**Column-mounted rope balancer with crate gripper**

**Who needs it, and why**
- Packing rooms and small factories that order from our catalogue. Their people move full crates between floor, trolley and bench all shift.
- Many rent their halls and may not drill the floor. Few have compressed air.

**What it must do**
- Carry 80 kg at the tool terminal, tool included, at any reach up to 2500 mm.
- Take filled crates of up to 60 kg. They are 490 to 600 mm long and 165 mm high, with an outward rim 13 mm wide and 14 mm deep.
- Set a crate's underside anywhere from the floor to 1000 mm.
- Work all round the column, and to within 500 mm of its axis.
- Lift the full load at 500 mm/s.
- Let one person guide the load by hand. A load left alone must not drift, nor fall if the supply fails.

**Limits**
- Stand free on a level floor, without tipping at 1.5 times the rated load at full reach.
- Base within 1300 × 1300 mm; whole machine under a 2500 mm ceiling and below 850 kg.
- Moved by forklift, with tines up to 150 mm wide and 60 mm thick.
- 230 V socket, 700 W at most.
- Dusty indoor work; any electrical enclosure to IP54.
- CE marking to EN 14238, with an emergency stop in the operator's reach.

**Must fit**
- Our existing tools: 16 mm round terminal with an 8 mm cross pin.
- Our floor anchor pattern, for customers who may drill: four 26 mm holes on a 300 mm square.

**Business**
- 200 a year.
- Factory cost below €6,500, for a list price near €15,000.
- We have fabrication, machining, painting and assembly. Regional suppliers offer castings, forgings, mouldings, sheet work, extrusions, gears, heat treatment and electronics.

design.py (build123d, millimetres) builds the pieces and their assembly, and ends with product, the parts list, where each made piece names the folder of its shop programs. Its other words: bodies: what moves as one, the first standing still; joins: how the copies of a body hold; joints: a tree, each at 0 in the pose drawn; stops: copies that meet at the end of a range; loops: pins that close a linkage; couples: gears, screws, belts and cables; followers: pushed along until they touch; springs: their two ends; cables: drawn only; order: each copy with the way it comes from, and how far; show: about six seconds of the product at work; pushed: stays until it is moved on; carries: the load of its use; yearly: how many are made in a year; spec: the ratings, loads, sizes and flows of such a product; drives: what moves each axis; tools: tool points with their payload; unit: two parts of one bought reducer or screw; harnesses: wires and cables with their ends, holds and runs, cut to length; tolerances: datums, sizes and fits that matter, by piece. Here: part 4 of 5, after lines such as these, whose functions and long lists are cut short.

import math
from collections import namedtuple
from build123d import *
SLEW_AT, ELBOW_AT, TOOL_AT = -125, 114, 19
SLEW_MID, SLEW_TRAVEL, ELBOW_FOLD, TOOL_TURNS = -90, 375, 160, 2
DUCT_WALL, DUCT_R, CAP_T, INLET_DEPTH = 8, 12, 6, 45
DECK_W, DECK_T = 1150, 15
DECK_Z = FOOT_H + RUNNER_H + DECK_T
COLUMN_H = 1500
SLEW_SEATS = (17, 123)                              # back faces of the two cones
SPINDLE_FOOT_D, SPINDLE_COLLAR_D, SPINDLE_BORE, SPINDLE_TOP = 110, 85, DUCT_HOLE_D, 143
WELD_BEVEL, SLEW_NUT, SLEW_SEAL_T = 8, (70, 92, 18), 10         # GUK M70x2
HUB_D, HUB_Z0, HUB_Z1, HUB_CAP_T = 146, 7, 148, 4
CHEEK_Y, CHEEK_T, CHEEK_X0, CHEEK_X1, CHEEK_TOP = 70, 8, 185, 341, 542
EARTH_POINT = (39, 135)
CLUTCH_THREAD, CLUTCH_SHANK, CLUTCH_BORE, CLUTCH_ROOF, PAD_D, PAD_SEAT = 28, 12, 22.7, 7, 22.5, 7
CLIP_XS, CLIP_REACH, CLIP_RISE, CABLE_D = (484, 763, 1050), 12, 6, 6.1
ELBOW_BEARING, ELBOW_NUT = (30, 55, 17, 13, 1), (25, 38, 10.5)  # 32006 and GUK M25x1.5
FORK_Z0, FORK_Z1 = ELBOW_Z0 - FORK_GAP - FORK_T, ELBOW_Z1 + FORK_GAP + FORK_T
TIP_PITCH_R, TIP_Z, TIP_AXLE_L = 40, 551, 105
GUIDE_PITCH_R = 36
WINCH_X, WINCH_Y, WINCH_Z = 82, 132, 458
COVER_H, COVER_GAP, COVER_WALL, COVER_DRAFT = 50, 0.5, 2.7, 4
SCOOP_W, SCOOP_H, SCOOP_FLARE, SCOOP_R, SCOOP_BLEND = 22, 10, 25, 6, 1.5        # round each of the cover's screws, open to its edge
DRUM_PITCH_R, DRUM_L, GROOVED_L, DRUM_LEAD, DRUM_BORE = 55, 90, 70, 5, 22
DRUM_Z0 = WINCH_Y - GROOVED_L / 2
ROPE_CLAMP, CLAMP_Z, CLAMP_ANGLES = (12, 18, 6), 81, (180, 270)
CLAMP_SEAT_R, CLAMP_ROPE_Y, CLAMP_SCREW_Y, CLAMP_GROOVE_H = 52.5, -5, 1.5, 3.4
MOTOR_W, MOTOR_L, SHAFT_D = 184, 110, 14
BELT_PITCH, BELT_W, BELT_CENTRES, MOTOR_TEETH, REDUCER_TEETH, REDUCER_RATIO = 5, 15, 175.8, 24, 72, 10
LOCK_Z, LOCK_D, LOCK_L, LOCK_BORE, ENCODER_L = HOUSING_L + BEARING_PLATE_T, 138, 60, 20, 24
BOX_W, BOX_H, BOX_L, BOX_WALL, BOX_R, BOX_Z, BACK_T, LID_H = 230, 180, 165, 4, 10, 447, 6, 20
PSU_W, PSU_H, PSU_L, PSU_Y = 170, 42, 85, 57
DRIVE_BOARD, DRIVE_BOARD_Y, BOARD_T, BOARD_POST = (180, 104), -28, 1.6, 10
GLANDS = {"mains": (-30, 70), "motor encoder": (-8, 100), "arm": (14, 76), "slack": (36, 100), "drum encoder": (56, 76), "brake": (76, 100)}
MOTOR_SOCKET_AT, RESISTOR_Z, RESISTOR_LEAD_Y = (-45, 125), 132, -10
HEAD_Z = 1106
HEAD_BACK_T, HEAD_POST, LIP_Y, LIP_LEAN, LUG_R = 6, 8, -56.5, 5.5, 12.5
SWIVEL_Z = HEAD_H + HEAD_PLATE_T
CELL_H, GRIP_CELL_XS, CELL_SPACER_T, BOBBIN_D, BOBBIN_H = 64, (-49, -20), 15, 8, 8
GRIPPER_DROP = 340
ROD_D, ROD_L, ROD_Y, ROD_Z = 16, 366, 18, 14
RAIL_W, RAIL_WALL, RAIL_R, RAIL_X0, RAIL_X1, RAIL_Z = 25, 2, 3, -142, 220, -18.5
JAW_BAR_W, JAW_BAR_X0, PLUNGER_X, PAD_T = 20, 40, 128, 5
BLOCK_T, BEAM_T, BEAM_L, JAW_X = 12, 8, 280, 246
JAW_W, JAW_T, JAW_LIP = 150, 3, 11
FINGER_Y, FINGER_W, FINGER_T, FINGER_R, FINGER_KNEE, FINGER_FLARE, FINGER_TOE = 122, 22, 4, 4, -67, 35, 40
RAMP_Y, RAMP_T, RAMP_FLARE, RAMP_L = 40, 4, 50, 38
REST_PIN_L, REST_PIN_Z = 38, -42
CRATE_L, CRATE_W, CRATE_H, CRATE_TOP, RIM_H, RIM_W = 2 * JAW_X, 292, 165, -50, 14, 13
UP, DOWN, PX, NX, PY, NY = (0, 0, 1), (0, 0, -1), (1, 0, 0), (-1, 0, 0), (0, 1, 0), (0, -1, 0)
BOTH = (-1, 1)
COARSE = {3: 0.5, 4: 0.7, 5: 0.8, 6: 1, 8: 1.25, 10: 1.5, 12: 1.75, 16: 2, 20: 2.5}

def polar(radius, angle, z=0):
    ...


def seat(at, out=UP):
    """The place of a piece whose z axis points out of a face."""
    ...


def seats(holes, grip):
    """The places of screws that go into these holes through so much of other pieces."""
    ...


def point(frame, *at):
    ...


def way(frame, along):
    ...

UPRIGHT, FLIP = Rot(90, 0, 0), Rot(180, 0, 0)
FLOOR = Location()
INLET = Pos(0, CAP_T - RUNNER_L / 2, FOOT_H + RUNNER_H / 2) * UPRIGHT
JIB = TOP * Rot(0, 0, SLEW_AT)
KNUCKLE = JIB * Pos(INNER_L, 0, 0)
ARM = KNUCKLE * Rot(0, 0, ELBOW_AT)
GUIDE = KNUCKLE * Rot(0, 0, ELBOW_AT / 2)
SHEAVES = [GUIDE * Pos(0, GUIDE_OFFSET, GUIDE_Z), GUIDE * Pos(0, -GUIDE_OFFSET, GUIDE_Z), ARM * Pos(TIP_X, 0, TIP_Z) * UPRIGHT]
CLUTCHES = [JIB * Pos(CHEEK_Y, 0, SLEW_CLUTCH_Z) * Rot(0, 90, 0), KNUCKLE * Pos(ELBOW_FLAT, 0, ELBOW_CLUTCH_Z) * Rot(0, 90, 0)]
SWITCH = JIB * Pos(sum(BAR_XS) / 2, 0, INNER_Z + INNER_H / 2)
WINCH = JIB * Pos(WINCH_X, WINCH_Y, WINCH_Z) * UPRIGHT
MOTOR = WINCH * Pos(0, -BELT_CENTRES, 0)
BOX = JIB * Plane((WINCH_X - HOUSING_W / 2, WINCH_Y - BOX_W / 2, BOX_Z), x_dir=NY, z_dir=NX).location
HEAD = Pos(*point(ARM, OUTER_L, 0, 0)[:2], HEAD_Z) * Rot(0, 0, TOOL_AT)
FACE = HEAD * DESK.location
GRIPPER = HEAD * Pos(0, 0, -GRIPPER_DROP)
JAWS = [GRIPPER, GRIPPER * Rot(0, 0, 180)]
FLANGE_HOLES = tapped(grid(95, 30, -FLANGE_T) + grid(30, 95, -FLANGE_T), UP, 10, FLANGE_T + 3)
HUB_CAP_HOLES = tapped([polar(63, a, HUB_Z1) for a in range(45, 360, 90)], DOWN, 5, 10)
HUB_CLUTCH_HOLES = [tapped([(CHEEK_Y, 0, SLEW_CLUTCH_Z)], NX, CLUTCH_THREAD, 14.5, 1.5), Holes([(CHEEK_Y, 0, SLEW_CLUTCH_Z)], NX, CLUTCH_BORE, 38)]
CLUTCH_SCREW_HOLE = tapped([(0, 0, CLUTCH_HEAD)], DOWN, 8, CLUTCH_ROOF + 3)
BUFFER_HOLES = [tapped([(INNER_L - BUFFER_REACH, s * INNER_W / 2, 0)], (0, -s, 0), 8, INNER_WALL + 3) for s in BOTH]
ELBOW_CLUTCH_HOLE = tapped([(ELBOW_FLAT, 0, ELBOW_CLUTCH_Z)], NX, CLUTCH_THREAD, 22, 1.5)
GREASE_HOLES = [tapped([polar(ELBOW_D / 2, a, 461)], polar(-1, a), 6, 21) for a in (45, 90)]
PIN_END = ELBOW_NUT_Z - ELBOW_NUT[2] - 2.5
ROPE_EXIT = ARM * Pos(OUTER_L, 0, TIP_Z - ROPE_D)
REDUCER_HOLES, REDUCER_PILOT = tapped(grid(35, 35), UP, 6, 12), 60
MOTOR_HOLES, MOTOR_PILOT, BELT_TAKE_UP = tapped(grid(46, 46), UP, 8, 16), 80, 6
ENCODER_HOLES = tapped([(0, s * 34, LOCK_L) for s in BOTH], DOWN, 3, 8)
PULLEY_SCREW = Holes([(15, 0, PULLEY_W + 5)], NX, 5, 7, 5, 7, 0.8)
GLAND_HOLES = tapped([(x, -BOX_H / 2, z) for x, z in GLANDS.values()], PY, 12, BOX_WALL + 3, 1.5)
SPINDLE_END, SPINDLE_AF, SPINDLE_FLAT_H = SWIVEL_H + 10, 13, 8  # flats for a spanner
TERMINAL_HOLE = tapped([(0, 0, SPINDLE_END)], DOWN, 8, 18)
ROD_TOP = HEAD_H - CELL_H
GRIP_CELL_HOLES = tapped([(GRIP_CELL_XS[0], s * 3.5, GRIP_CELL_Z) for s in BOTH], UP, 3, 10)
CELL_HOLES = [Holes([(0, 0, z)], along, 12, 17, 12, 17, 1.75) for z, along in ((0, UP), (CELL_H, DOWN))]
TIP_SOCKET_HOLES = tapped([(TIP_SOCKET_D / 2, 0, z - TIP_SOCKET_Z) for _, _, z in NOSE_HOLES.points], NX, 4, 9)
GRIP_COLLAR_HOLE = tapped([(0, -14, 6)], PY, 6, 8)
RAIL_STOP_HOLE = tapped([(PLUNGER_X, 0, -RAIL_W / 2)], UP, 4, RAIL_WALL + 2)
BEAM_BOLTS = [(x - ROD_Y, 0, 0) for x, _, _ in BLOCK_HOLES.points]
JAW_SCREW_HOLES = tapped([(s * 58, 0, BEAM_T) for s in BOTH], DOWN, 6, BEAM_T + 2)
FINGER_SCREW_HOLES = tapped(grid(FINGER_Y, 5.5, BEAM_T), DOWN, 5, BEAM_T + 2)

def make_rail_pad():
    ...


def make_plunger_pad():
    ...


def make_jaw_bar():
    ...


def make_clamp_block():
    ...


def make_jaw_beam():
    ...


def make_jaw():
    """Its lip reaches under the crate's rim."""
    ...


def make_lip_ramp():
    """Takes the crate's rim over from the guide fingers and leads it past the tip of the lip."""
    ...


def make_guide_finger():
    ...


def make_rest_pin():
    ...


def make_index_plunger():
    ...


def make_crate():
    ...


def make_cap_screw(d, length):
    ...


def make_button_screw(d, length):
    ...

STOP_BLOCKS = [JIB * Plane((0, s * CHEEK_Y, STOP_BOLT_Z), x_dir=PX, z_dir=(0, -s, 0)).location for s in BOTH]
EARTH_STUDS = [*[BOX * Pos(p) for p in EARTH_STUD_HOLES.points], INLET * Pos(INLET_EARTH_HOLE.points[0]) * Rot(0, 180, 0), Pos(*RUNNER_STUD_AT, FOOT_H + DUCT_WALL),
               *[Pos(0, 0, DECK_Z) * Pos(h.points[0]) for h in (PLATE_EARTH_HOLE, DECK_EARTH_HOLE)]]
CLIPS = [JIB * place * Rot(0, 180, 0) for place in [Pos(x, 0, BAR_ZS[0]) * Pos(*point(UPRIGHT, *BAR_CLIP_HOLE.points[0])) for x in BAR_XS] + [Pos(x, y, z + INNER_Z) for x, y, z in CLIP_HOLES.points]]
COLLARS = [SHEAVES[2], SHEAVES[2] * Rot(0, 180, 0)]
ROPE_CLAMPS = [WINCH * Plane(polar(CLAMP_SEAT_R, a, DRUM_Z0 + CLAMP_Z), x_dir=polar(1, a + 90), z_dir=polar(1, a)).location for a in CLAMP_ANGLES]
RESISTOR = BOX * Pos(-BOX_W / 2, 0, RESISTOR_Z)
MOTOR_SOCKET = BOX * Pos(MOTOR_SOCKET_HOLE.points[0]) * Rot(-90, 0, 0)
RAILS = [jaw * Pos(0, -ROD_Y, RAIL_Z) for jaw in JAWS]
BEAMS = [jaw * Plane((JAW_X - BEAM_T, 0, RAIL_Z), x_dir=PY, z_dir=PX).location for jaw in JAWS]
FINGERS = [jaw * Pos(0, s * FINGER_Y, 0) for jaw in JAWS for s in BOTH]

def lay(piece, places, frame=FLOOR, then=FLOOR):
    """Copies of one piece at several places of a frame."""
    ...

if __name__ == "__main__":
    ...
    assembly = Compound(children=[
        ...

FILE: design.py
        *lay(make_rail_pad(), RAILS, then=Pos(49, -RAIL_W / 2, 0) * UPRIGHT),  # Rail pad
        *lay(make_plunger_pad(), RAILS, then=Pos(PLUNGER_X, -RAIL_W / 2, 0) * UPRIGHT),  # Plunger pad
        *lay(make_index_plunger(), RAILS, then=Pos(PLUNGER_X, -RAIL_W / 2 - PAD_T, 0) * UPRIGHT),  # Index plunger
        *lay(make_jaw_bar(), RAILS),  # Jaw bar
        *lay(make_button_screw(4, 6), RAILS, then=seats(RAIL_STOP_HOLE, 0)[0]),  # Rail stop screw
        *lay(make_clamp_block(), BEAMS, then=Pos(-ROD_Y, 0, -BLOCK_T)),  # Clamp block
        *lay(make_jaw_beam(), BEAMS),  # Jaw beam
        *lay(make_jaw(), JAWS),  # Jaw
        *lay(make_lip_ramp(), [jaw * Pos(0, s * RAMP_Y + RAMP_T / 2, 0) for jaw in JAWS for s in BOTH], then=UPRIGHT),  # Lip ramp
        *lay(make_cap_screw(8, 20), [beam * Pos(x, y, BEAM_T + JAW_T) for beam in BEAMS for x, y, _ in BEAM_BOLTS]),  # Beam screw
        *lay(make_button_screw(6, 10), [beam * place for beam in BEAMS for place in seats(JAW_SCREW_HOLES, JAW_T)]),  # Jaw screw
        *lay(make_guide_finger(), FINGERS),  # Guide finger
        *lay(make_cap_screw(5, 12), [beam * place for beam in BEAMS for place in seats(FINGER_SCREW_HOLES, FINGER_T)]),  # Finger screw
        *lay(make_rest_pin(), FINGERS, then=seat((JAW_X, 0, REST_PIN_Z), NX)),  # Rest pin
        *lay(make_button_screw(5, 12), FINGERS, then=seat((JAW_X + FINGER_T, 0, REST_PIN_Z), PX)),  # Rest screw
        GRIPPER * Pos(0, 0, CRATE_TOP) * make_crate(),  # Crate-1
    ])

# ================================================================ product
GREEN, YELLOW, BLACK = "#3cbe3a paint", "#f2e23c paint", "black paint"        # the green is RAL 6018
YELLOW_ABS = "#f4e844 plastic"
ZINC, BRIGHT, ALU = "zinc steel", "stainless steel", "aluminium"
S235, S355, C45, CRMO, FREE = "mild steel S235", "structural steel S355", "steel C45", "alloy steel 42CrMo4", "free-cutting steel 11SMnPb30"
INOX, AL5052, AL6061, AL6063, POM = "stainless steel 304", "aluminium 5052-H32", "aluminium 6061-T6", "aluminium 6063-T6", "acetal (POM)"
HARD_INOX = "stainless steel 420"


def made(count, material, finish, **more):
    return {"count": count, "material": material, "finish": finish, **more}


def bought(count, name, finish=None, grams=None, **more):
    return {"count": count, "bought": name, **({"finish": finish} if finish else {}), **({"grams": grams} if grams else {}), **more}


def thread(male, d, z0, z1, pitch=None):
    return {"male": male, "d": d, "pitch": pitch or COARSE[d], "from": [0, 0, z0], "to": [0, 0, z1]}


def threads_of(*sets):
    return [{"male": False, "d": h.tap, "pitch": h.pitch, "from": list(p), "to": list(Vector(p) + Vector(h.along) * h.thread)} for h in sets for p in h.points]


def spacer(count, d, length, stud, grams):
    return bought(count, f"hexagon spacer M{d}x{length}, male-female", ZINC, grams, material="steel", threads=[thread(True, d, 0, -stud), thread(False, d, length, length - 2.2 * d)])


SPINDLE_THREAD = thread(True, SLEW_NUT[0], SPINDLE_TOP, SLEW_SEATS[1] - 1, 2)
PIN_THREAD = thread(True, ELBOW_NUT[0], PIN_END, FORK_Z0 + 1, 1.5)
BUSH_THREAD = thread(True, CLUTCH_THREAD, -CLUTCH_SHANK, -2.5, 1.5)
ROD_THREAD = thread(True, 12, ROD_TOP + 15, ROD_TOP + 3)
MOTOR_UNIT = "brushed disc-armature DC servo motor 48 V 14 A 580 W, 1.8 N m at 3130 rpm, with encoder, thermistor and suppression capacitors"
REDUCER_UNIT = "planetary reducer size 90, 10:1, 60 N m, with input shaft"
BRAKE_UNIT = "spring-applied twin-disc friction brake 48 V 40 W, 70 N m, IP54"
ENCODER_UNIT = "multi-turn absolute hollow-shaft encoder 58 mm with 10 mm D bore, 12 V, RS-485"
SLACK_UNIT = "slack-rope limit switch with sprung roller lever, 3 N, 24 V 1 A, IP67"
STEEL = {"material": "steel"}

PARTS = {
    "Deck": made(1, S235, GREEN), "Outer runner": made(2, S235, GREEN), "Duct runner": made(1, S235, GREEN),
    "Inlet cap": made(1, S235, GREEN), "Inlet cap screw": bought(4, "ISO7380 M4x12", GREEN), "Runner cap": made(1, S235, GREEN),
    "Mains inlet": bought(1, "recessed IEC C14 inlet 230 V, IP54 with its plug in, with switch, filter, 5 A slow fuse and cord grip", "black plastic", 110),
    "Inlet screw": bought(2, "ISO4762 M3x8", "blackened steel"),
    "Levelling foot": bought(6, "levelling foot 120, M16", ZINC, 620, threads=[thread(True, 16, 52, 16)], **STEEL),
    "Foot pad": bought(6, "levelling foot 120, M16", "black rubber", 70, material="rubber"), "Foot nut": bought(6, "ISO4035 M16"),
    "Foot plate": made(1, S355, GREEN), "Column": made(1, S355, GREEN), "Column plate": made(1, S355, GREEN),
    "Duct bush": bought(2, "ribbed cable bush for a 25 mm hole", "black plastic", 3, material="PA6"),
    "Anchor washer": bought(4, "ISO7089 M20", GREEN), "Anchor bolt": bought(4, "ISO4017 M20x50", GREEN), "Ballast plate": made(2, S235, GREEN),
    "Arm flange": made(1, S355, GREEN), "Flange washer": bought(8, "serrated contact washer M10", ZINC, 3, **STEEL), "Flange screw": bought(8, "ISO4762 M10x25"),
    "Slew spindle": made(1, S355, "steel"), "Ring dowel": bought(1, "spring pin ISO 8752 12x16", "blackened steel", 9, material="spring steel"), "Stop ring": made(1, S355, ZINC),
    "Slew bearing cone": bought(2, "taper roller bearing 32014, 70x110x25", "steel", 570, **STEEL),
    "Slew bearing cup": bought(2, "taper roller bearing 32014, 70x110x25", "steel", 270, **STEEL),
    "Slew locknut": bought(1, "nylon-insert locknut GUK M70x2, 92x18", "steel", 330, threads=[thread(False, SLEW_NUT[0], 0, SLEW_NUT[2], 2)], **STEEL),
    "Slew seal": bought(1, "lip seal 85x110x10", "black rubber", 60, material="rubber NBR"),
    "Slew hub": made(1, S355, GREEN, threads=threads_of(HUB_CLUTCH_HOLES[0], HUB_CAP_HOLES)), "Hub cap": made(1, S235, GREEN),
    "Hub cap screw": bought(4, "ISO7380 M5x12"), "Hub gland": bought(1, "GLAND M12", "black plastic"),
    "Cheek": made(2, S355, GREEN), "Stop block": made(2, S355, ZINC), "Stop bolt": bought(2, "ISO4017 M10x20"), "Stop post": made(1, S355, ZINC),
    "Slew buffer": bought(2, "rubber buffer 30x20 with M8 stud, 200 N/mm", "black rubber", 28, material="rubber NR", threads=[thread(True, 8, 0, -8)]),
    "Earth washer": bought(1, "serrated lock washer M8", "blackened steel", 2, **STEEL), "Earth screw": bought(1, "ISO4762 M8x10", "blackened steel"),
    "Clutch bush": made(2, FREE, ZINC, threads=[BUSH_THREAD, *threads_of(CLUTCH_SCREW_HOLE)]), "Clutch disc": made(2, FREE, ZINC),
    "Clutch spring": bought(2, "stack of fourteen disc springs DIN 2093 A22.5, in pairs, free 21, 3900 N at 18.4", "blackened steel", 41, material="spring steel"),
    "Clutch screw": bought(2, "ISO4017 M8x20"), "Clutch nut": bought(2, "ISO4035 M8"),
    # a seal on each side of a pad keeps the grease off it, and its dust out of the bearings; the lower bearings are packed for life
    "Slew grease seal": bought(2, "lip seal 70x100x10", "black rubber", 60, material="rubber NBR"),
    "Elbow grease seal": bought(2, "lip seal 40x48x4", "black rubber", 4, material="rubber NBR"),
    "Slew pad": made(1, "phenolic laminate", "brown plastic"), "Elbow pad": made(1, "phenolic laminate", "brown plastic"),
    "Inner link": made(1, S355, GREEN), "Cross bar": made(4, S355, GREEN),
    "Cheek washer": bought(10, "ISO7089 M12"), "Cheek bolt": bought(10, "ISO4017 M12x30"),
    "Cable clip": bought(len(CLIPS), "P-clip for 6 mm cable", "black plastic", 2, material="PA6"), "Clip screw": bought(len(CLIPS), "ISO7380 M5x10", "blackened steel"),
    "Slack switch": bought(1, SLACK_UNIT, "black plastic", 55), "Slack lever": bought(1, SLACK_UNIT, "black plastic", 15), "Switch screw": bought(2, "ISO4762 M4x20"),
    "Elbow housing": made(1, S355, GREEN, threads=threads_of(ELBOW_CLUTCH_HOLE, *GREASE_HOLES)), "Grease plug": bought(2, "ISO4026 M6x8", "blackened steel"),
    "Elbow bearing cup": bought(2, "taper roller bearing 32006, 30x55x17", "steel", 60, **STEEL),
    "Elbow bearing cone": bought(2, "taper roller bearing 32006, 30x55x17", "steel", 110, **STEEL),
    "Elbow seal": bought(2, "lip seal 40x55x7", "black rubber", 12, material="rubber NBR"),
    "Elbow spacer": made(1, C45, "blackened steel"), "Fork bush": made(1, C45, "blackened steel"), "Brake sleeve": made(1, C45, "steel"), "Elbow pin": made(1, CRMO, "blackened steel"),
    "Elbow locknut": bought(1, "nylon-insert locknut GUK M25x1.5, 38x10.5", ZINC, 40, threads=[thread(False, ELBOW_NUT[0], 0, ELBOW_NUT[2], 1.5)], **STEEL),
    "Pin screw": bought(1, "ISO4026 M6x25"),
    "Upper fork": made(1, S355, GREEN), "Lower fork": made(1, S355, GREEN), "Fork web": made(1, S355, GREEN), "Gusset": made(2, S355, GREEN),
    "Elbow striker": made(1, S355, GREEN),
    "Buffer": bought(2, "rubber buffer 30x15 with M8 stud, 300 N/mm", "black rubber", 24, material="rubber NR", threads=[thread(True, 8, 0, -8)]),
    "Outer link": made(1, S355, GREEN), "Link gland": bought(1, "GLAND M12", "black plastic"), "Hood": made(1, S355, GREEN),
    "Tip axle": made(1, C45, ZINC), "Axle collar": made(2, S235, GREEN), "Sheave guard": made(2, S235, GREEN),
    "Collar pin": bought(2, "spring pin ISO 8752 4x22", "blackened steel", 1.4, material="spring steel"),
    "Keeper pin": bought(1, "spring pin ISO 8752 6x110", ZINC, 14, material="spring steel"),
    "Tip socket": bought(1, "angled junction socket M12, 6-pole", "black plastic", 35, threads=threads_of(TIP_SOCKET_HOLES)), "Nose screw": bought(2, "ISO7380 M4x12"),
    "Guide carrier": made(1, AL6061, "black anodised"), "Guide lid": made(1, AL6061, "black anodised"), "Guide screw": bought(2, "ISO10642 M8x30", "blackened steel"),
    "Guide bearing inner": bought(1, "double-row ball bearing 3203-2RS, 17x40x17.5", "steel", 30, **STEEL),
    "Guide bearing outer": bought(1, "double-row ball bearing 3203-2RS, 17x40x17.5", "steel", 66, **STEEL),
    "Circlip": bought(1, "circlip DIN 471 17x1", "blackened steel", 1, material="spring steel", flexible=True),
    "Sheave bush": made(4, FREE, "blackened steel"), "Guide sheave": made(2, "PA6", "white plastic"), "Tip sheave": made(1, "PA6", "light grey plastic"),
    "Sheave bearing inner": bought(3, "BEARING 6201"), "Sheave bearing outer": bought(3, "BEARING 6201"),
    "Drum housing": made(1, AL6063, ALU), "Winch bracket": made(2, AL6061, ALU), "Bracket screw": bought(4, "ISO4762 M8x60"),
    "Side plate": made(1, AL6061, ALU), "Side screw": bought(4, "ISO4762 M6x20"),
    "Bearing plate": made(1, AL6061, ALU), "Bearing plate screw": bought(4, "ISO4762 M6x30"), "Housing dowel": bought(4, "ISO2338 5x16"),
    "Rope guide": made(1, POM, "black plastic"), "Rope guide screw": bought(2, "ISO7380 M4x16"),
    "Rope keeper": made(2, POM, "black plastic"), "Keeper screw": bought(4, "ISO7380 M3x12"),
    "Rope hatch": made(1, AL5052, ALU), "Hatch screw": bought(2, "ISO7380 M4x8"),
    "Motor": bought(1, MOTOR_UNIT, BLACK, 7600, threads=threads_of(MOTOR_HOLES)), "Motor shaft": bought(1, MOTOR_UNIT, "steel", 700),
    "Motor washer": bought(4, "ISO7089 M8"), "Motor screw": bought(4, "ISO4762 M8x20"),
    "Reducer": bought(1, REDUCER_UNIT, "blackened steel", 2750, threads=threads_of(REDUCER_HOLES)),
    "Reducer input": bought(1, REDUCER_UNIT, "steel", 150), "Reducer output": bought(1, REDUCER_UNIT, "steel", 400), "Reducer screw": bought(4, "ISO4762 M6x16"),
    "Motor pulley": bought(1, "timing pulley HTD 24-5M-15", ALU, 70, material="aluminium", threads=threads_of(PULLEY_SCREW)),
    "Reducer pulley": bought(1, "timing pulley HTD 72-5M-15", ALU, 520, material="aluminium", threads=threads_of(PULLEY_SCREW)),
    "Pulley screw": bought(2, "ISO4026 M5x5"), "Belt": bought(1, "toothed belt HTD 600-5M-15", "black rubber", 35, material="rubber CR"),
    "Drum": made(1, C45, "blackened steel"), "Rope clamp": made(2, S355, ZINC), "Rope screw": bought(2, "ISO7380 M5x16"), "Drum shaft": made(1, C45, "steel"),
    "Key": bought(2, "parallel key DIN 6885 A 6x6x32", "steel", 9, **STEEL),
    "Drum bearing inner": bought(1, "BEARING 6205"), "Drum bearing outer": bought(1, "BEARING 6205"),
    "Safety brake": bought(1, BRAKE_UNIT, "blackened steel", 4900, threads=threads_of(ENCODER_HOLES)), "Brake hub": bought(1, BRAKE_UNIT, "steel", 340),
    "Brake screw": bought(3, "ISO4762 M6x70"),
    "Drum encoder": bought(1, ENCODER_UNIT, BLACK, 180), "Encoder hub": bought(1, ENCODER_UNIT, "steel", 18), "Encoder screw": bought(2, "ISO4762 M3x8"),
    "Cover post": spacer(4, 5, COVER_H - SCOOP_H, 8, 17), "Winch cover": made(1, "ABS", YELLOW_ABS), "Cover screw": bought(4, "ISO7380 M5x10"),
    "Back plate": made(1, AL6061, "black anodised"), "Control case": made(1, AL6063, "black anodised"),
    "Case screw": bought(4, "ISO10642 M5x16"), "Box screw": bought(4, "ISO4762 M6x16"),
    "Power supply": bought(1, "enclosed base-cooled power supply 230 V to 48 V 14 A, 20 A peak", ALU, 850), "Supply screw": bought(2, "ISO4762 M4x6"),
    "Earth stud washer": bought(len(EARTH_STUDS), "serrated lock washer M4", ZINC, 0.3, **STEEL), "Earth stud": bought(len(EARTH_STUDS), "ISO4762 M4x6"),
    "Board post": spacer(6, 3, BOARD_POST, 5, 2), "Drive board": made(1, "FR4", "green"), "Board screw": bought(6, "ISO4762 M3x6"),
    "Box gland": bought(len(GLANDS), "GLAND M12", "black plastic"),
    "Motor socket": bought(1, "angled power socket M17, 2-pole and earth, 20 A", "black plastic", 50, threads=[thread(True, 20, 0, -8, 1.5)]),
    "Braking resistor": bought(1, "aluminium-housed braking resistor 4.7 ohm 60 W, tenfold for 5 s", ALU, 80), "Resistor screw": bought(2, "ISO4762 M4x6"),
    "Lid post": spacer(4, 5, LID_H, 8, 8), "Lid gasket": made(1, "foam", "black rubber"),
    "Control lid": made(1, "ABS V0", YELLOW_ABS), "Lid washer": bought(4, "NYLON M5"), "Lid screw": bought(4, "ISO7380 M5x10"),
    "Coil plug": bought(2, "coiled PUR cable 6x0.25 with moulded M12 plugs", "black plastic", 12),
    "Coiled cable": bought(1, "coiled PUR cable 6x0.25 with moulded M12 plugs", "black rubber", 300, material="TPU"),
    "Rope terminal": bought(1, "swaged stud terminal M8 for 4 mm wire rope", BRIGHT, 22, threads=[thread(True, 8, 8, -15)], **STEEL),
    "Terminal nut": bought(1, "ISO4035 M8"), "Swivel spindle": made(1, CRMO, "blackened steel", threads=threads_of(TERMINAL_HOLE)),
    "Thrust bearing race": bought(1, "thrust ball bearing 51102, 15x28x9", "steel", 14, **STEEL),
    "Thrust bearing seat": bought(1, "thrust ball bearing 51102, 15x28x9", "steel", 9, **STEEL),
    "Swivel housing": made(1, AL6061, "black anodised"), "Swivel screw": bought(4, "ISO4762 M6x16"),
    "Head plate": made(1, AL6061, "black anodised"), "Head plate screw": bought(4, "ISO7380 M4x16", "blackened steel"), "Head plate nut": bought(2, "ISO4035 M4"),
    "Back cleat": made(2, AL6061, ALU), "Cleat screw": bought(2, "ISO7380 M4x10"), "Back screw": bought(4, "ISO7380 M4x12"),
    "Head socket": bought(1, "panel socket M12, 6-pole", "blackened steel", 14, threads=[thread(True, 16, 0, -8, 1.5)]),
    "Load cell": bought(1, "S-type load cell 200 kg, 350 ohm, M12", BRIGHT, 380, threads=threads_of(*CELL_HOLES)), "Cell screw": bought(1, "ISO4762 M12x20"),
    "Load rod": made(1, CRMO, ZINC), "Head case": made(1, "ABS", YELLOW_ABS), "Head back": made(1, "ABS", YELLOW_ABS), "Head gasket": made(1, "foam", "black rubber"), "Cell spacer": made(1, AL6061, ALU),
    "Head board": made(1, "FR4", "green"), "Head board post": spacer(4, 3, HEAD_POST, HEAD_BACK_T, 2), "Head board screw": bought(4, "ISO4762 M3x6"),
    "Panel": made(1, AL5052, ALU), "Panel screw": bought(4, "TAPPING 2.9x9.5"),
    "Stop button": bought(1, "emergency stop button 16 mm, two normally closed contacts with positive opening, 24 V 2 A", "red plastic", 18, threads=[thread(True, 16, 0, -10, 1)]),
    "Stop button nut": bought(1, "ring nut M16x1", "black plastic", 1, threads=[thread(False, 16, 0, 4, 1)]),
    "Screen": bought(1, "2.4 inch serial touch screen 5 V 0.5 W, with adhesive gasket", "#3a4f9e plastic", 26),
    "Push button": bought(2, "push button 12 mm, 24 V 0.1 A, IP67", "black plastic", 6, threads=[thread(True, 12, 0, -10, 0.75)]),
    "Push button nut": bought(2, "ring nut M12x0.75", "black plastic", 1, threads=[thread(False, 12, 0, 3, 0.75)]),
    "Grip cell": bought(1, "bending beam load cell 10 kg, 1000 ohm", ALU, 14, threads=threads_of(GRIP_CELL_HOLES)),
    "Grip cell screw": bought(2, "ISO4762 M3x25"), "Sleeve screw": bought(1, "ISO4762 M3x14"), "Grip key": bought(1, "ISO2338 4x26"),
    "Grip mount": bought(1, "rubber-metal mount 8x8, M3 male-female, 60 N/mm", "black rubber", 1.5, threads=[thread(True, 3, 0, -4), thread(False, 3, BOBBIN_H, BOBBIN_H - 5)]),
    "Hand sensor": bought(1, "infrared reflex sensor M8x1, 60 mm range, 5 V 15 mA", "black plastic", 5, threads=[thread(True, 8, 0, -12, 1)]),
    "Hand sensor nut": bought(1, "ring nut M8x1", "black plastic", 0.5, threads=[thread(False, 8, 0, 3, 1)]),
    "Grip sleeve": made(1, AL6061, ALU), "Grip bush": bought(2, "PTFE-lined plain bush 16x18x15", "bronze", 6),
    "Grip": made(1, "rubber NBR", "black rubber"), "Hand guard": made(1, AL6061, "black anodised"), "Guard screw": bought(1, "ISO4026 M4x16"),
    "Grip collar": bought(1, "set collar DIN 705 A 16x28x12", ZINC, 37, threads=threads_of(GRIP_COLLAR_HOLE), **STEEL), "Grip collar screw": bought(1, "ISO4026 M6x8"),
    "Tool collar": made(1, INOX, BRIGHT), "Tool pin": bought(1, "clevis pin ISO 2341 B 8x50", BRIGHT, 23, **STEEL),
    "Split ring": bought(1, "split ring 22x1.5", BRIGHT, 1, material="spring steel"),
    "Stem": made(1, INOX, BRIGHT), "Stem pin": made(1, HARD_INOX, BRIGHT), "Stem screw": bought(1, "ISO7380 M6x6", BRIGHT), "Tool collar screw": bought(1, "ISO7380 M6x6", BRIGHT),
    "Latch cam": made(1, HARD_INOX, BRIGHT), "Latch post": made(2, INOX, BRIGHT), "Latch screw": bought(2, "ISO7380 M4x10", BRIGHT),
    "Latch spring": bought(2, "wave spring washer 8.2x14x0.15, free 1.5, 8 N at 0.8", BRIGHT, 0.15, material="stainless spring steel 301"),
    "Pin guide": made(1, INOX, BRIGHT), "Pin guide screw with thread lock": bought(2, "ISO7380 M4x8", BRIGHT),
    "Gripper shell": made(1, AL5052, YELLOW), "Plate post": made(2, INOX, BRIGHT), "Stem guide": made(1, INOX, BRIGHT), "End block": made(2, INOX, BRIGHT),
    "Stem bush": bought(1, "PTFE-lined plain bush 32x36x20", "bronze", 32), "Rod bush": bought(4, "PTFE-lined plain bush 16x18x20", "bronze", 8), "Shell top screw": bought(2, "ISO7380 M4x8", BRIGHT),
    "Lip ramp": made(4, INOX, BRIGHT), "Rail stop screw": bought(2, "ISO7380 M4x6", BRIGHT),
    "Front plate": made(1, INOX, BRIGHT), "Rear plate": made(1, INOX, BRIGHT), "Plate screw": bought(12, "ISO7380 M5x16", BRIGHT), "Shell screw": bought(4, "ISO7380 M4x12"),
    "Strip": made(2, INOX, BRIGHT), "Strip screw": bought(4, "ISO7380 M4x6", BRIGHT), "Toggle link": made(2, INOX, BRIGHT),
    "Slide rod": made(2, INOX, BRIGHT), "Carrier": made(2, INOX, BRIGHT), "Pivot pin": bought(2, "ISO2338 8x35"),
    "Rod lug": made(2, INOX, BRIGHT), "Lug bush": bought(2, "PTFE-lined plain bush 16x18x15", "bronze", 6), "Jaw spring": made(2, INOX, BRIGHT),
    "Rail": made(2, INOX, BRIGHT), "Rail pad": made(2, INOX, BRIGHT), "Plunger pad": made(2, INOX, BRIGHT),
    "Index plunger": bought(2, "spring index plunger M10x1, 6 mm pin, ball knob", "black plastic", 30, threads=[thread(True, 10, 0, -PAD_T, 1)], **STEEL),
    "Jaw bar": made(2, INOX, BRIGHT), "Clamp block": made(2, INOX, BRIGHT), "Jaw beam": made(2, INOX, BRIGHT), "Jaw": made(2, INOX, BRIGHT),
    "Beam screw": bought(4, "ISO4762 M8x20"), "Jaw screw": bought(4, "ISO7380 M6x10"),
    "Guide finger": made(4, INOX, BRIGHT), "Finger screw": bought(8, "ISO4762 M5x12"), "Rest pin": made(4, INOX, BRIGHT), "Rest screw": bought(4, "ISO7380 M5x12"),
    "Crate": bought(1, "stacking crate 492x292x165", "#e2c80e plastic", 1300, material="PP", prop=True),
}


def every(*names):
    """All copies of the pieces named; a name with a number, or a group's, stands for itself."""
    return [copy for name in names for copy in ([f"{name}-{k + 1}" for k in range(PARTS[name]["count"])] if name in PARTS else [name])]


def half(k, *names):
    """The copies that belong to the first (0) or the second (1) of two like sides."""
    return [copy for name in names for n in [PARTS[name]["count"] // 2] for copy in every(name)[k * n:(k + 1) * n]]


def joined(how, first, *others):
    return [[a, b, how] for a in every(first) for b in every(*others)]


def put(names, frame=FLOOR, side=None, travel=60):
    copies = every(names) if isinstance(names, str) else every(*names)
    return {"put": copies, "from": way(frame, side), "travel": travel} if side else {"put": copies}


def group(name, *steps):
    return {"group": name, "steps": list(steps)}


def joint(name, kind, on, moves, frame, axis=UP, **more):
    return {"name": name, "type": kind, "on": on, "moves": moves, "at": point(frame, 0, 0, 0), "axis": way(frame, axis), **more}


def stud_steps(frame, side, *numbers, travel=60):
    return [put([f"{name}-{k}" for k in numbers], frame, side, travel) for name in ("Earth stud washer", "Earth stud")]


def clutch_steps(k, pad):
    return [put(pad, CLUTCHES[k], UP), *[put(half(k, name), CLUTCHES[k], UP) for name in ("Clutch spring", "Clutch disc", "Clutch bush", "Clutch nut", "Clutch screw")]]


def rail_steps(k):
    jaw = JAWS[k]
    return [group(f"rail {k + 1}", put(half(k, "Rail")), put(half(k, "Carrier"), jaw, UP), put(half(k, "Rail pad", "Plunger pad"), jaw, NY),
                  put(half(k, "Rod lug"), jaw, PY), put(half(k, "Lug bush"), jaw, PX)),
            put(f"@rail {k + 1}", jaw, NY, 90)]


def jaw_steps(k):
    jaw = JAWS[k]
    return [put(half(1 - k, "Jaw spring"), jaw, NY), put(half(k, "Slide rod"), jaw, PX, 380), put(half(k, "Pivot pin"), jaw, NY),
            group(f"jaw {k + 1}", put(half(k, "Jaw bar")), *[put(half(k, name), jaw, PX) for name in ("Clamp block", "Jaw beam")],
                  group(f"lip {k + 1}", put(half(k, "Jaw")), put(half(k, "Lip ramp"), jaw, DOWN)), put(f"@lip {k + 1}", jaw, PX),
                  *[put(half(k, name), jaw, PX) for name in ("Beam screw", "Jaw screw", "Guide finger", "Finger screw")],
                  put(half(k, "Rest pin"), jaw, NX), put(half(k, "Rest screw"), jaw, PX)),
            put(f"@jaw {k + 1}", jaw, PX, 220), put(half(k, "Index plunger"), jaw, NY), put(half(k, "Rail stop screw"), jaw, DOWN)]


CLUTCH_PARTS = ("Clutch bush", "Clutch disc", "Clutch spring", "Clutch screw", "Clutch nut")
JAW_PARTS = ("Slide rod", "Carrier", "Pivot pin", "Rail", "Rail pad", "Plunger pad", "Index plunger", "Jaw bar", "Clamp block", "Jaw beam", "Jaw", "Beam screw",
             "Jaw screw", "Guide finger", "Finger screw", "Rest pin", "Rest screw", "Rod lug", "Lug bush", "Jaw spring", "Lip ramp", "Rail stop screw")
BODIES = {
    "base": every("Deck"),
    "stop ring": every("Stop ring", "Stop post"),

    "jib": every("Slew hub", "Slew bearing cup", "Slew seal", "Hub cap", "Hub cap screw", "Hub gland", "Cheek", "Stop block", "Slew buffer", "Stop bolt", "Earth washer", "Earth screw",
                 *CLUTCH_PARTS, "Slew pad", "Elbow pad", "Inner link", "Buffer", "Cross bar", "Cheek washer", "Cheek bolt", "Cable clip", "Clip screw", "Slack switch", "Switch screw",
                 "Elbow housing", "Grease plug", "Elbow bearing cup", "Elbow seal", "Slew grease seal", "Elbow grease seal",
                 "Rope hatch", "Hatch screw", "Lid washer", "Drum housing", "Winch bracket", "Bracket screw", "Side plate", "Side screw",
                 "Bearing plate", "Bearing plate screw", "Housing dowel", "Rope guide", "Rope guide screw", "Rope keeper", "Keeper screw", "Motor", "Motor washer",
                 "Motor screw", "Reducer", "Reducer screw", "Belt", "Drum bearing outer", "Safety brake", "Brake screw", "Drum encoder", "Encoder screw", "Cover post",
                 "Winch cover", "Cover screw", "Back plate", "Control case", "Case screw", "Box screw", "Power supply", "Supply screw",
                 *every("Earth stud washer")[:3], *every("Earth stud")[:3],
                 "Board post", "Drive board", "Board screw", "Box gland", "Motor socket", "Braking resistor", "Resistor screw", "Lid post", "Lid gasket", "Control lid", "Lid screw"),
    "arm": every("Outer link", "Elbow bearing cone", "Elbow spacer", "Fork bush", "Brake sleeve", "Elbow pin", "Elbow locknut", "Pin screw", "Upper fork", "Lower fork", "Fork web", "Elbow striker", "Gusset",
                 "Link gland", "Hood", "Tip axle", "Axle collar", "Sheave guard", "Collar pin", "Keeper pin", "Tip socket", "Nose screw", "Guide bearing inner", "Circlip",
                 "Sheave bearing inner-3", "Coil plug-1", "Coiled cable"),
    "guide": every("Guide carrier", "Guide bearing outer", "Guide lid", "Guide screw", "Sheave bush", "Sheave bearing inner-1", "Sheave bearing inner-2"),
    "left sheave": every("Guide sheave-1", "Sheave bearing outer-1"),
    "right sheave": every("Guide sheave-2", "Sheave bearing outer-2"),
    "tip sheave": every("Tip sheave", "Sheave bearing outer-3"),
    "slack lever": every("Slack lever"),
    "rotor": every("Motor shaft", "Motor pulley", "Pulley screw-1"),
    "input shaft": every("Reducer input", "Reducer pulley", "Pulley screw-2"),
    "drum": every("Drum", "Reducer output", "Rope clamp", "Rope screw", "Drum shaft", "Key", "Drum bearing inner", "Brake hub", "Encoder hub"),
    "rope end": every("Rope terminal", "Terminal nut", "Swivel spindle", "Thrust bearing race"),
    "head": every("Swivel housing", "Thrust bearing seat", "Swivel screw", "Head plate", "Head plate screw", "Head socket", "Coil plug-2", "Load cell", "Cell screw", "Load rod",
                  "Head plate nut", "Head case", "Head gasket", "Head back", "Head board post", "Cell spacer", "Back cleat", "Cleat screw", "Back screw", "Guard screw", "Grip collar", "Grip collar screw",
                  "Head board", "Head board screw", "Panel", "Panel screw", "Stop button", "Stop button nut", "Screen", "Push button", "Push button nut",
                  "Grip cell", "Grip cell screw", "Sleeve screw", "Grip sleeve", "Grip bush", "Grip", "Hand guard", "Tool collar", "Tool pin", "Split ring", "Stem", "Stem pin",
                  "Grip mount", "Grip key", "Hand sensor", "Hand sensor nut", "Tool collar screw", "Stem screw"),
    "gripper": every("Front plate", "Rear plate", "Gripper shell", "Stem guide", "End block", "Plate post", "Plate screw", "Shell screw", "Strip", "Strip screw",
                     "Stem bush", "Rod bush", "Shell top screw", "Latch post", "Latch spring", "Latch screw", "Pin guide", "Pin guide screw with thread lock"),
    "latch": every("Latch cam"),
    "right link": half(0, "Toggle link"), "left link": half(1, "Toggle link"),
    "right jaw": half(0, *JAW_PARTS), "left jaw": half(1, *JAW_PARTS),
    "crate": every("Crate"),
}


def rope_way():
    """From its clamps round the drum, over the inner link, round the guide and the tip sheave, and down to the terminal."""
    quarters = 28
    turns = [(a, CLAMP_Z + CLAMP_ROPE_Y) for a in CLAMP_ANGLES[::-1]] + [(90, GROOVED_L + 3)] + [(-90 * k, GROOVED_L - k * DRUM_LEAD / 4) for k in range(quarters)]
    wound = [["drum" if k < len(turns) - 1 else "jib", point(WINCH, *polar(DRUM_PITCH_R, a, DRUM_Z0 + z)), way(WINCH, polar(1, a - 90))] for k, (a, z) in enumerate(turns)]
    guided = [["guide", point(SHEAVES[0], *polar(GUIDE_PITCH_R, a - 90)), way(GUIDE, polar(1, a))] for a in (-ELBOW_AT / 2, 0, ELBOW_AT / 2)]
    tipped = [["arm", point(SHEAVES[2], *polar(TIP_PITCH_R, a)), way(SHEAVES[2], polar(1, a - 90))] for a in (92, 45, 0)]
    return [*wound, *guided, *tipped, ["arm", point(ROPE_EXIT, 0, 0, 0), DOWN], ["rope end", point(HEAD, 0, 0, SWIVEL_Z + SPINDLE_END + 42), DOWN]]


SLEW_RANGE = [SLEW_MID - SLEW_AT + s * SLEW_TRAVEL / 2 for s in BOTH]
ELBOW_RANGE = [s * ELBOW_FOLD - ELBOW_AT for s in BOTH]
SET_DOWN = HEAD_Z - GRIPPER_DROP + CRATE_TOP - CRATE_H - 0.5             # rope paid out when the crate reaches the floor
WINCH_RATIO = REDUCER_RATIO * REDUCER_TEETH / MOTOR_TEETH
ROPE_PULL = round(1.8 * WINCH_RATIO * 0.9 / DRUM_PITCH_R * 1000)        # N, from 1.8 N m at 90 per cent efficiency

# Load rod, cell screw, set screws and short screws in metal go in with thread lock, which is not among the joins
# The inlet cap stays loose until its cable is drawn up the column, and the motor until the belt is laid on and tensioned
# The rope is passed through the coiled cable before the head is hung on it
ORDER = [
    group("base", put("Deck"), put("Ballast plate", FLOOR, DOWN), put(["Outer runner", "Duct runner"], FLOOR, DOWN), put("Runner cap", FLOOR, PY),
          put("Duct bush-1", FLOOR, UP), *[{"put": [copy], "path": [[0, 0, 12], [0, -60, 0]]} for copy in ("Earth stud washer-5", "Earth stud-5")],
          group("inlet", put("Inlet cap"), put("Mains inlet", FLOOR, NY), put("Inlet screw", FLOOR, NY), *stud_steps(FLOOR, PY, 4)),
          put("@inlet", FLOOR, NY), put("Inlet cap screw", FLOOR, NY), put("Foot nut", FLOOR, DOWN), put(["Levelling foot", "Foot pad"], FLOOR, DOWN)),
    put("@base"),
    group("column", put("Foot plate"), put("Column", FLOOR, UP), put("Column plate", FLOOR, UP)),
    *[put(name, FLOOR, UP) for name in ("@column", "Anchor washer", "Anchor bolt")], *stud_steps(FLOOR, UP, 6, 7),
    group("spindle", put("Arm flange"), put("Slew spindle", FLOOR, UP), put("Ring dowel", FLOOR, UP), put("Duct bush-2", FLOOR, DOWN)),
    put("@spindle", FLOOR, UP), group("stop ring", put("Stop ring"), put("Stop post", FLOOR, UP)), put("@stop ring", FLOOR, UP, 170),
    *[{"put": [copy for copy, p in zip(every(name), FLANGE_HOLES.points) if s * p[0] > 0], "path": [[0, 0, -60], [s * DECK_W, 0, 0]]}
      for name in ("Flange washer", "Flange screw") for s in BOTH],
    group("bracket", put("Slew hub"), put("Cheek-1", JIB, NY), put("Cheek-2", JIB, PY), put("Slew grease seal-1", FLOOR, DOWN),
          put(["Slew bearing cup-1", "Slew bearing cone-1"], FLOOR, DOWN), put("Slew seal", FLOOR, DOWN), put("Stop block", FLOOR, DOWN),
          *[put(half(k, name), STOP_BLOCKS[k], side, 30) for k in (0, 1) for name, side in (("Stop bolt", DOWN), ("Slew buffer", UP))],
          *[put(name, JIB, PY) for name in ("Earth washer", "Earth screw")]),
    put("@bracket", FLOOR, UP, 170), put("Slew grease seal-2", FLOOR, UP), put(["Slew bearing cup-2", "Slew bearing cone-2"], FLOOR, UP),
    *[put(name, FLOOR, UP) for name in ("Slew locknut", "Hub cap", "Hub cap screw", "Hub gland")], *clutch_steps(0, "Slew pad"),
    group("inner link", put("Inner link"), put("Elbow housing", JIB, PX), put(half(0, "Cross bar"), FLOOR, DOWN), put(half(1, "Cross bar"), FLOOR, UP),
          put("Elbow grease seal-1", FLOOR, DOWN), put(["Elbow bearing cup-1", "Elbow bearing cone-1"], FLOOR, DOWN), put("Elbow seal-1", FLOOR, DOWN),
          put("Brake sleeve", FLOOR, UP, 100), put("Elbow grease seal-2", FLOOR, UP),
          put(["Elbow bearing cup-2", "Elbow bearing cone-2"], FLOOR, UP), put("Elbow seal-2", FLOOR, UP), put("Elbow spacer", FLOOR, UP),
          *[put(copy, KNUCKLE, -Vector(h.along)) for copy, h in zip(every("Grease plug", "Buffer"), GREASE_HOLES + BUFFER_HOLES)],
          put(["Slack switch", "Slack lever"], FLOOR, UP), put("Switch screw", FLOOR, UP), put("Cable clip", FLOOR, DOWN), put("Clip screw", FLOOR, DOWN)),
    put("@inner link", JIB, PX, 200),
    *[put(half(k, name)[:4], JIB, side) for k, side in enumerate((NY, PY)) for name in ("Cheek washer", "Cheek bolt")],
    group("outer link", put("Outer link"), put("Upper fork", ARM, NX), put("Fork web", FLOOR, DOWN), put("Lower fork", FLOOR, DOWN),
          put("Gusset-1", ARM, NY), put("Gusset-2", ARM, PY), put("Hood", FLOOR, UP), put("Elbow striker", ARM, NX, 30), put("Link gland", FLOOR, DOWN, 100),
          put("Tip socket", FLOOR, UP), put("Nose screw", ARM, PX),
          group("tip sheave", put("Tip sheave"), put(["Sheave bearing inner-3", "Sheave bearing outer-3"], SHEAVES[2], DOWN),
                *[step for k in (0, 1) for step in (group(f"guard {k + 1}", put(half(k, "Axle collar")), put(half(k, "Sheave guard"), COLLARS[k], DOWN)),
                                                    put(f"@guard {k + 1}", COLLARS[k], UP))]),
          put("@tip sheave", FLOOR, UP, 100), put("Tip axle", ARM, NY, 120), put("Collar pin", FLOOR, UP), put("Keeper pin", ARM, NY, 120)),
    put("@outer link", ARM, PX, 120), put("Fork bush", FLOOR, DOWN), put("Elbow pin", FLOOR, UP, 160), put("Elbow locknut", FLOOR, DOWN), put("Pin screw", ARM, NX),
    *clutch_steps(1, "Elbow pad"),
    group("carrier", put("Guide carrier"), put(["Guide bearing inner", "Guide bearing outer"], FLOOR, DOWN)),
    put("@carrier", FLOOR, UP), put("Circlip", FLOOR, UP), put(half(0, "Sheave bush"), FLOOR, UP),
    *[step for k in (1, 2) for step in (group(f"sheave {k}", put(f"Guide sheave-{k}"), put([f"Sheave bearing inner-{k}", f"Sheave bearing outer-{k}"], FLOOR, DOWN)),
                                        put(f"@sheave {k}", FLOOR, UP))],
    put(half(1, "Sheave bush"), FLOOR, UP), put("Guide lid", FLOOR, UP), put("Guide screw", FLOOR, UP),
    group("winch", put("Drum housing"), put(half(0, "Housing dowel"), WINCH, DOWN), put(half(1, "Housing dowel"), WINCH, UP),
          put("Rope keeper", WINCH, UP, 120), put(half(0, "Keeper screw"), WINCH, NY), put(half(1, "Keeper screw"), WINCH, PY),
          put("Rope hatch", WINCH, PY), put("Hatch screw", WINCH, PY),
          *[put(name, WINCH, PX, 80) for name in ("Rope guide", "Rope guide screw", "Winch bracket", "Bracket screw")],
          group("gear side", put("Side plate"), put(["Reducer", "Reducer input", "Reducer output"], WINCH, UP), put("Reducer screw", WINCH, DOWN)),
          put("@gear side", WINCH, DOWN, 150), put("Side screw", WINCH, DOWN),
          group("drum", put("Drum shaft"), put("Key-1", WINCH, PX), put("Drum", WINCH, DOWN),
                *[put(half(k, name), ROPE_CLAMPS[k], UP) for k in (0, 1) for name in ("Rope clamp", "Rope screw")]),
          put("@drum", WINCH, UP, 120),
          group("bearing plate", put("Bearing plate"), put(["Drum bearing inner", "Drum bearing outer"], WINCH, DOWN)),
          put("@bearing plate", WINCH, UP, 100), put("Key-2", WINCH, PX, 120),
          *[put(name, WINCH, UP, 100) for name in ("Bearing plate screw", ["Safety brake", "Brake hub"], "Brake screw",
                                                   ["Drum encoder", "Encoder hub"], "Encoder screw", ["Motor", "Motor shaft"])],
          *[put(name, WINCH, DOWN) for name in ("Motor washer", "Motor screw", "Motor pulley", "Reducer pulley")], put("Pulley screw", WINCH, PX),
          {"put": every("Belt"), "in_place": "wound"}, *[put(name, WINCH, DOWN) for name in ("Cover post", "Winch cover", "Cover screw")],
          group("control box", put("Control case"), put("Back plate", BOX, DOWN), put("Case screw", BOX, DOWN), put("Box gland", BOX, NY),
                put("Motor socket", BOX, PY), put("Braking resistor", BOX, NX), put("Resistor screw", BOX, NX)),
          *[put(name, BOX, UP, 190) for name in ("@control box", "Box screw", "Board post", "Power supply", "Supply screw")], *stud_steps(BOX, UP, 1, 2, 3, travel=190),
          *[put(name, BOX, UP, 190) for name in ("Drive board", "Board screw", "Lid post")]),
    put("@winch", JIB, NX, 100),
    *[put(half(k, name)[4:], JIB, side) for k, side in enumerate((NY, PY)) for name in ("Cheek washer", "Cheek bolt")],
    put("Lid gasket", BOX, UP), put("Control lid", BOX, UP), put("Lid washer", BOX, UP), put("Lid screw", BOX, UP),
    group("head", put("Head case"),
          group("sleeve", put("Grip sleeve"), put("Grip bush-1", FLOOR, DOWN), put("Grip bush-2", FLOOR, UP), put("Grip mount", FLOOR, UP)), put("@sleeve", FLOOR, UP, 260),
          put("Hand sensor", FLOOR, DOWN), {"put": every("Hand sensor nut"), "path": [[0, 0, 30], [100 * v for v in way(HEAD, PY)]]},
          put("Cell spacer", HEAD, PY), put("Grip cell", HEAD, PY),
          put("Grip cell screw", FLOOR, DOWN), put("Sleeve screw", FLOOR, UP, 120),
          put("Grip collar", HEAD, PY), put("Back cleat", HEAD, PY), put("Cleat screw", FLOOR, DOWN),
          group("core", put("Swivel housing"), put("Thrust bearing seat", FLOOR, DOWN),
                group("swivel spindle", put("Swivel spindle"), put("Thrust bearing race", FLOOR, UP)), put("@swivel spindle", FLOOR, DOWN, 70),
                group("cell", put("Head plate"), put("Load cell", FLOOR, DOWN), put("Cell screw", FLOOR, UP), put("Head socket", FLOOR, UP)),
                *[put(name, FLOOR, DOWN, 80) for name in ("@cell", "Swivel screw", "Load rod")], put("Terminal nut", FLOOR, UP), put("Rope terminal", FLOOR, UP)),
          put("@core", FLOOR, UP, 310), put("Head plate screw", FLOOR, UP), {"put": every("Head plate nut"), "path": [[0, 0, -9], [100 * v for v in way(HEAD, PY)]]},
          put("Grip key", HEAD, PX), put("Grip", FLOOR, DOWN, 190), put("Head gasket", HEAD, PY),
          group("head back", put("Head back"), *[put(name, HEAD, NY) for name in ("Head board post", "Head board", "Head board screw")]), put("@head back", HEAD, PY),
          put("Back screw", HEAD, PY), put("Grip collar screw", HEAD, NY, 90),
          group("panel", put("Panel"), put("Stop button", FACE, UP), put("Stop button nut", FACE, DOWN), put("Screen", FACE, DOWN),
                put("Push button", HEAD, NY), put("Push button nut", HEAD, PY)),
          put("@panel", HEAD, NY), put(half(0, "Panel screw"), FACE, UP), put(half(1, "Panel screw"), HEAD, NY)),
    put("@head", FLOOR, DOWN, 100), put("Coil plug-1", FLOOR, DOWN, 30), put("Coil plug-2", FLOOR, UP), {"put": every("Coiled cable"), "in_place": "wound"},
    group("gripper", put("Gripper shell"), group("stem guide", put("Stem guide"), put("Stem bush", FLOOR, UP)), put("@stem guide", GRIPPER, NY, 80), put("Shell top screw", FLOOR, UP),
          *[step for k in (0, 1) for step in (group(f"end {k + 1}", put(half(k, "End block")), put(half(k, "Rod bush"), JAWS[k], PX)),
                                              put(f"@end {k + 1}", GRIPPER, NY, 80), put(half(k, "Shell screw"), JAWS[k], PX))],
          put("Plate post", GRIPPER, NY, 80), put("Stem", FLOOR, DOWN, 220), put("Stem screw", GRIPPER, NY),
          put("Toggle link", FLOOR, DOWN, 90), put("Stem pin", GRIPPER, PY, 80), *rail_steps(0), *rail_steps(1), *jaw_steps(0), *jaw_steps(1),
          group("latch", put("Rear plate"), *[put(name, GRIPPER, NY) for name in ("Latch cam", "Latch spring", "Latch post")], put("Latch screw", GRIPPER, PY),
                put("Pin guide", GRIPPER, NY), put("Pin guide screw with thread lock", GRIPPER, NY)),
          put("@latch", GRIPPER, PY), put("Front plate", GRIPPER, NY),
          *[put(half(k, name), JAWS[k], NY) for k in (0, 1) for name in ("Plate screw", "Strip", "Strip screw")], put("Tool collar", FLOOR, UP)),
    put("Hand guard", FLOOR, DOWN), put("Guard screw", HEAD, PY),
    put("@gripper", FLOOR, DOWN), put("Tool pin", HEAD, NX), {"put": every("Split ring"), "in_place": "opened"}, put("Tool collar screw", HEAD, NY),
    put("Crate", GRIPPER, NY, 320),
]

# ================================================================ wiring
# Rails
#   230 V, 3.2 A     mains inlet (switch, filter, 5 A fuse) to the power supply, by the Mains cable up the column
#   48 V, 14 A       power supply (20 A peak) to the drive board, by the Supply leads; fused 20 A, and 2 A for brake and converter
#   12 V, 0.5 A      converter on the drive board: gate drivers, relays, drum encoder and control head
#   5 V, 0.15 A      a regulator on each board: controllers, motor encoder, load cells and screen
# Loads and sensors
#   motor            H-bridge Q1 to Q4 and relay K1, by the Motor leads, the motor socket and the Motor cable
#   braking resistor chopper Q5, by the Resistor leads
#   safety brake     relay K2 in its plus and Q6 in its minus, by the Brake cable; it closes without current, and stops 80 kg from 0.6 m/s in about 0.15 m
#   motor encoder and thermistor, drum encoder, slack switch: inputs J6, J7 and J8 of the drive board, each by its own cable
#   load cell, grip cell, hand sensor, screen and buttons: the head board, which reports over RS-485 by the coiled cable and the Arm cable;
#                    the grip cell counts only while the hand sensor sees a hand, and is zeroed while it sees none
#   stop button      two normally closed contacts; either alone, or a broken cable, cuts the motor and closes the brake without the controller
#                    first, from +12 V: feeds the gate drivers of bridge and brake, whose inputs come through 10k and cannot feed them back
#                    second, to ground: holds K1 and K2; K1 drops the motor off the bridge onto 4.7 ohm (8 A, 40 J a stop), K2 opens the brake's coil
#                    a short between the two takes the 12 V away; the controller reads both, and the brake's coil, and does not restart if they disagree
# Earth
#   inlet to its cap, to the duct runner and to the back plate; deck to column; column to spindle by eight serrated washers;
#   back plate to the supply, and by the Motor cable to the motor and on to the cheek. Each stud stands on a masked spot.
PINOUTS = {
    "arm": ("+12V_HEAD", "GND", "HEAD_A", "HEAD_B", "STOP_LOW", "+12V_GATE"), "motor encoder": ("+5V", "GND", "ENC_A", "ENC_B", "MOTOR_NTC"),
    "drum encoder": ("+12V", "GND", "DRUM_A", "DRUM_B"), "slack": ("SLACK", "GND"), "brake": ("BRAKE_FEED", "BRAKE_OUT"),
    "stop": ("+12V_HEAD", "+12V_GATE", "STOP_LOW", "GND"), "screen": ("+5V", "GND", "TO_SCREEN", "FROM_SCREEN"), "float": ("FLOAT_KEY", "GND"), "reset": ("RESET_KEY", "GND"),
    "load cell": ("+5V", "GND", "LOAD_P", "LOAD_N"), "grip cell": ("+5V", "GND", "GRIP_P", "GRIP_N"), "hand": ("+5V", "GND", "HAND_KEY"),
}
# Reference, JST series and place. The stop button's plug carries 12 V, so it is of a series that mates with none of the 5 V leads.
HEAD_PLUGS = {"arm": ("J1", "PH", -40, 18), "stop": ("J2", "XH", -38, 4), "screen": ("J3", "PH", 38, 18), "float": ("J4", "PH", -38, -19), "reset": ("J5", "PH", 38, -19),
              "load cell": ("J6", "PH", 40, -5), "grip cell": ("J7", "PH", -22, -12), "hand": ("J9", "PH", 40, 7)}
CORE_COLOURS = ("brown", "white", "green", "yellow", "grey", "pink")
LEAD_COLOURS = ("red", "black", "green", "white", "yellow", "blue")
MAINS_CORES, MAINS_AMPS, MOTOR_AMPS = (("L", "brown"), ("N", "blue"), ("PE", "green-yellow")), 3.2, 14
PSU_FACE = PSU_Y - PSU_H / 2


def end(copy, by, frame, at, out, row=None, **more):
    return {"on": copy, "by": by, "at": point(frame, *at), "out": way(frame, out), **({"row": way(frame, row)} if row else {}), **more}


def stud(number, out, **more):
    return end(f"Earth stud-{number}", "ring M4", EARTH_STUDS[number - 1], (0, 0, 0), out, UP, **more)


def earth_lead(name, after, first, second, *run, size="1.5 mm2"):
    return {"name": name, "after": after, "ends": {"a": first, "b": second}, "runs": [["a", *run, "b"]], "wires": [["PE", "a.1", "b.1", f"{size} green-yellow"]]}


def hold(copy, frame, at, along):
    return {"by": copy, "at": point(frame, *at), "along": way(frame, along)}


def gland(copy, frame):
    return hold(copy, frame, (0, 0, 7), UP)


def clips(*numbers):
    return {f"clip{k}": hold(f"Cable clip-{k}", CLIPS[k - 1], (0, -CLIP_REACH, CLIP_RISE), PX) for k in numbers}


def box_gland(name):
    k = list(GLANDS).index(name)
    return gland(f"Box gland-{k + 1}", BOX * seats(GLAND_HOLES, 0)[k])


def led(frame, *points):
    return [point(frame, *p) for p in points]


def box_cable(name, ref, kind, amps, unit, inside, outside, after="Board screw-1", **holds):
    """From a plug of the drive board, through its gland, to a unit outside; its housing is pushed on after threading."""
    plug = {"board": "Drive board-1", "ref": ref, "fitted_in_place": True}
    cores = [[net, str(k + 1), str(k + 1), CORE_COLOURS[k], amps if k < 2 else 0.05] for k, net in enumerate(PINOUTS[name])]
    return {"name": f"{name.capitalize()} cable", "after": after, "ends": {"plug": plug, "unit": unit}, "holds": {"gland": box_gland(name), **holds},
            "runs": [["plug", inside, "gland", *outside, "unit"]], "cables": [{"kind": kind, "from": "plug", "to": "unit", "cores": cores}]}


def power_leads(name, ref, nets, size, amps, unit, length):
    return {"name": f"{name} leads", "after": "Board screw-1", "ends": {"plug": {"board": "Drive board-1", "ref": ref, "keyed": "by size and gender"}, "unit": unit},
            "runs": [["plug", length, "unit"]],
            "wires": [[net, f"plug.{k + 1}", f"unit.{k + 1}", f"{size} {colour}", amps] for k, (net, colour) in enumerate(zip(nets, ("black", "red")))]}


def head_leads(name, unit, length, after="@head back"):
    plug = {"board": "Head board-1", "ref": HEAD_PLUGS[name][0], "keyed": "each lead is labelled, and reaches only its own side"}
    return {"name": f"Head {name} leads", "after": after, "ends": {"plug": plug, "unit": unit}, "runs": [["plug", length, "unit"]],
            "wires": [[net, f"plug.{k + 1}", f"unit.{k + 1}", f"AWG28 flex {LEAD_COLOURS[k]}", 0.15] for k, net in enumerate(PINOUTS[name])]}


HARNESSES = [
    {"name": "Mains cable", "after": "Cheek bolt-10",
     "ends": {"inlet": end("Mains inlet-1", "lead", INLET, (0, 0, CAP_T - INLET_DEPTH), DOWN),
              "strip": {"by": "strip", "body": "jib", "at": point(BOX, GLANDS["mains"][0], -40, GLANDS["mains"][1]), "along": way(BOX, PY)},
              "supply": end("Power supply-1", "ferrule", BOX, (GLANDS["mains"][0], PSU_FACE, GLANDS["mains"][1]), NY, PX, pitch=7.5),
              "earth": stud(1, NY, fitted_in_place=True)},
     "holds": {"hub": gland("Hub gland-1", JIB * Pos(0, 0, HUB_Z1 + HUB_CAP_T)), "box": box_gland("mains")},
     "runs": [["inlet", 2265, *led(FLOOR, (0, -300, 65), (0, -55, 55), (0, 0, DECK_Z), (0, 0, COLUMN_H)), "hub", 225, "box", 58, "strip"],
              {"via": ["strip", 78, "supply"], "cover": "sleeve"}, ["strip", 310, *led(BOX, (-10, -25, 120), (95, -25, 115), (100, -15, 30)), "earth"]],
     "cables": [{"kind": "3x0.75 robot cable", "from": "inlet", "to": "strip",
                 "cores": [[net, str(k + 1), str(k + 1), colour, MAINS_AMPS * (net != "PE")] for k, (net, colour) in enumerate(MAINS_CORES)]}],
     "wires": [[net, f"strip.{k + 1}", to, f"0.75 mm2 {colour}", MAINS_AMPS * (net != "PE")] for k, ((net, colour), to) in enumerate(zip(MAINS_CORES, ("supply.1", "supply.2", "earth.1")))]},
    earth_lead("Cap earth lead", "Earth stud-4", end("Mains inlet-1", "lead", INLET, (10, 12, CAP_T - INLET_DEPTH), DOWN), stud(4, PY), 105, size="0.75 mm2"),
    earth_lead("Base earth lead", "Inlet cap screw-1", end("Mains inlet-1", "lead", INLET, (-10, 12, CAP_T - INLET_DEPTH), DOWN), stud(5, PY), 190),
    earth_lead("Column earth lead", "Earth stud-7", stud(6, PY), stud(7, NY), 75),
    earth_lead("Supply earth lead", "Board screw-1", stud(3, PY), end("Power supply-1", "ferrule", BOX, (GLANDS["mains"][0] - 15, PSU_FACE, GLANDS["mains"][1]), NY), 120),
    earth_lead("Motor earth lead", "Board screw-1", stud(2, NY), end("Motor socket-1", "solder", MOTOR_SOCKET, (0, -6, -8), DOWN), 195),
    earth_lead("Bonding lead", "Cheek bolt-10", end("Earth screw-1", "ring M8", JIB, (EARTH_POINT[0], CHEEK_Y + CHEEK_T, EARTH_POINT[1]), UP, PY),
               end("Motor-1", "screw", MOTOR, (EARTH_POINT[0] - WINCH_X, -MOTOR_W / 2, 46), NY), 44),
    {"name": "Motor cable", "after": "Board screw-1",
     "ends": {"socket": end("Motor socket-1", "screw", MOTOR_SOCKET, (0, 26, 14), PY), "motor": end("Motor-1", "lead", MOTOR, (MOTOR_W / 2 + 14, 38, 29), PY)},
     "runs": [["socket", 520, *led(JIB, (40, 90, 552), (165, 103, 535), (195, 103, 450)), "motor"]],
     "cables": [{"kind": "3x2.5 cable", "from": "socket", "to": "motor",
                 "cores": [["MOTOR_A", "1", "1", "black", MOTOR_AMPS], ["MOTOR_B", "2", "2", "red", MOTOR_AMPS], ["PE", "3", "3", "green-yellow", 0]]}]},
    power_leads("Supply", "J1", ("GND", "+48V_IN"), "2.5 mm2 silicone", MOTOR_AMPS, end("Power supply-1", "ferrule", BOX, (-70, PSU_FACE, 78), NY, PX, pitch=7.5), 70),
    power_leads("Motor", "J2", ("MOTOR_A", "MOTOR_B"), "2.5 mm2 silicone", MOTOR_AMPS, end("Motor socket-1", "solder", MOTOR_SOCKET, (0, 0, -8), DOWN, PX, pitch=6), 165),
    power_leads("Resistor", "J3", ("CHOP_OUT", "+48V"), "AWG16 PTFE", 9, end("Braking resistor-1", "lead", RESISTOR, (0, RESISTOR_LEAD_Y, 0), PX), 140),
    box_cable("brake", "J4", "2x0.75 cable", 0.85, end("Safety brake-1", "lead", WINCH, (0, -LOCK_D / 2, LOCK_Z + 36), NY), 150, [305, *led(JIB, (-20, -95, 300))]),
    box_cable("drum encoder", "J7", "4x0.34 screened cable", 0.05, end("Drum encoder-1", "lead", WINCH, (0, -29, LOCK_Z + LOCK_L + 14), NY), 140, [360, *led(JIB, (0, -110, 280))]),
    box_cable("motor encoder", "J6", "5x0.25 screened cable", 0.05, end("Motor-1", "lead", MOTOR, (-34, 0, MOTOR_L + 18), NX), 150, [200]),
    box_cable("slack", "J8", "2x0.34 screened cable", 0.01, end("Slack switch-1", "lead", SWITCH, (0, -15, 7), NY), 150,
              [385, *led(JIB, (-50, -45, 300)), "clip1", 190, *led(JIB, (265, -50, 430))], "Cheek bolt-10", **clips(1)),
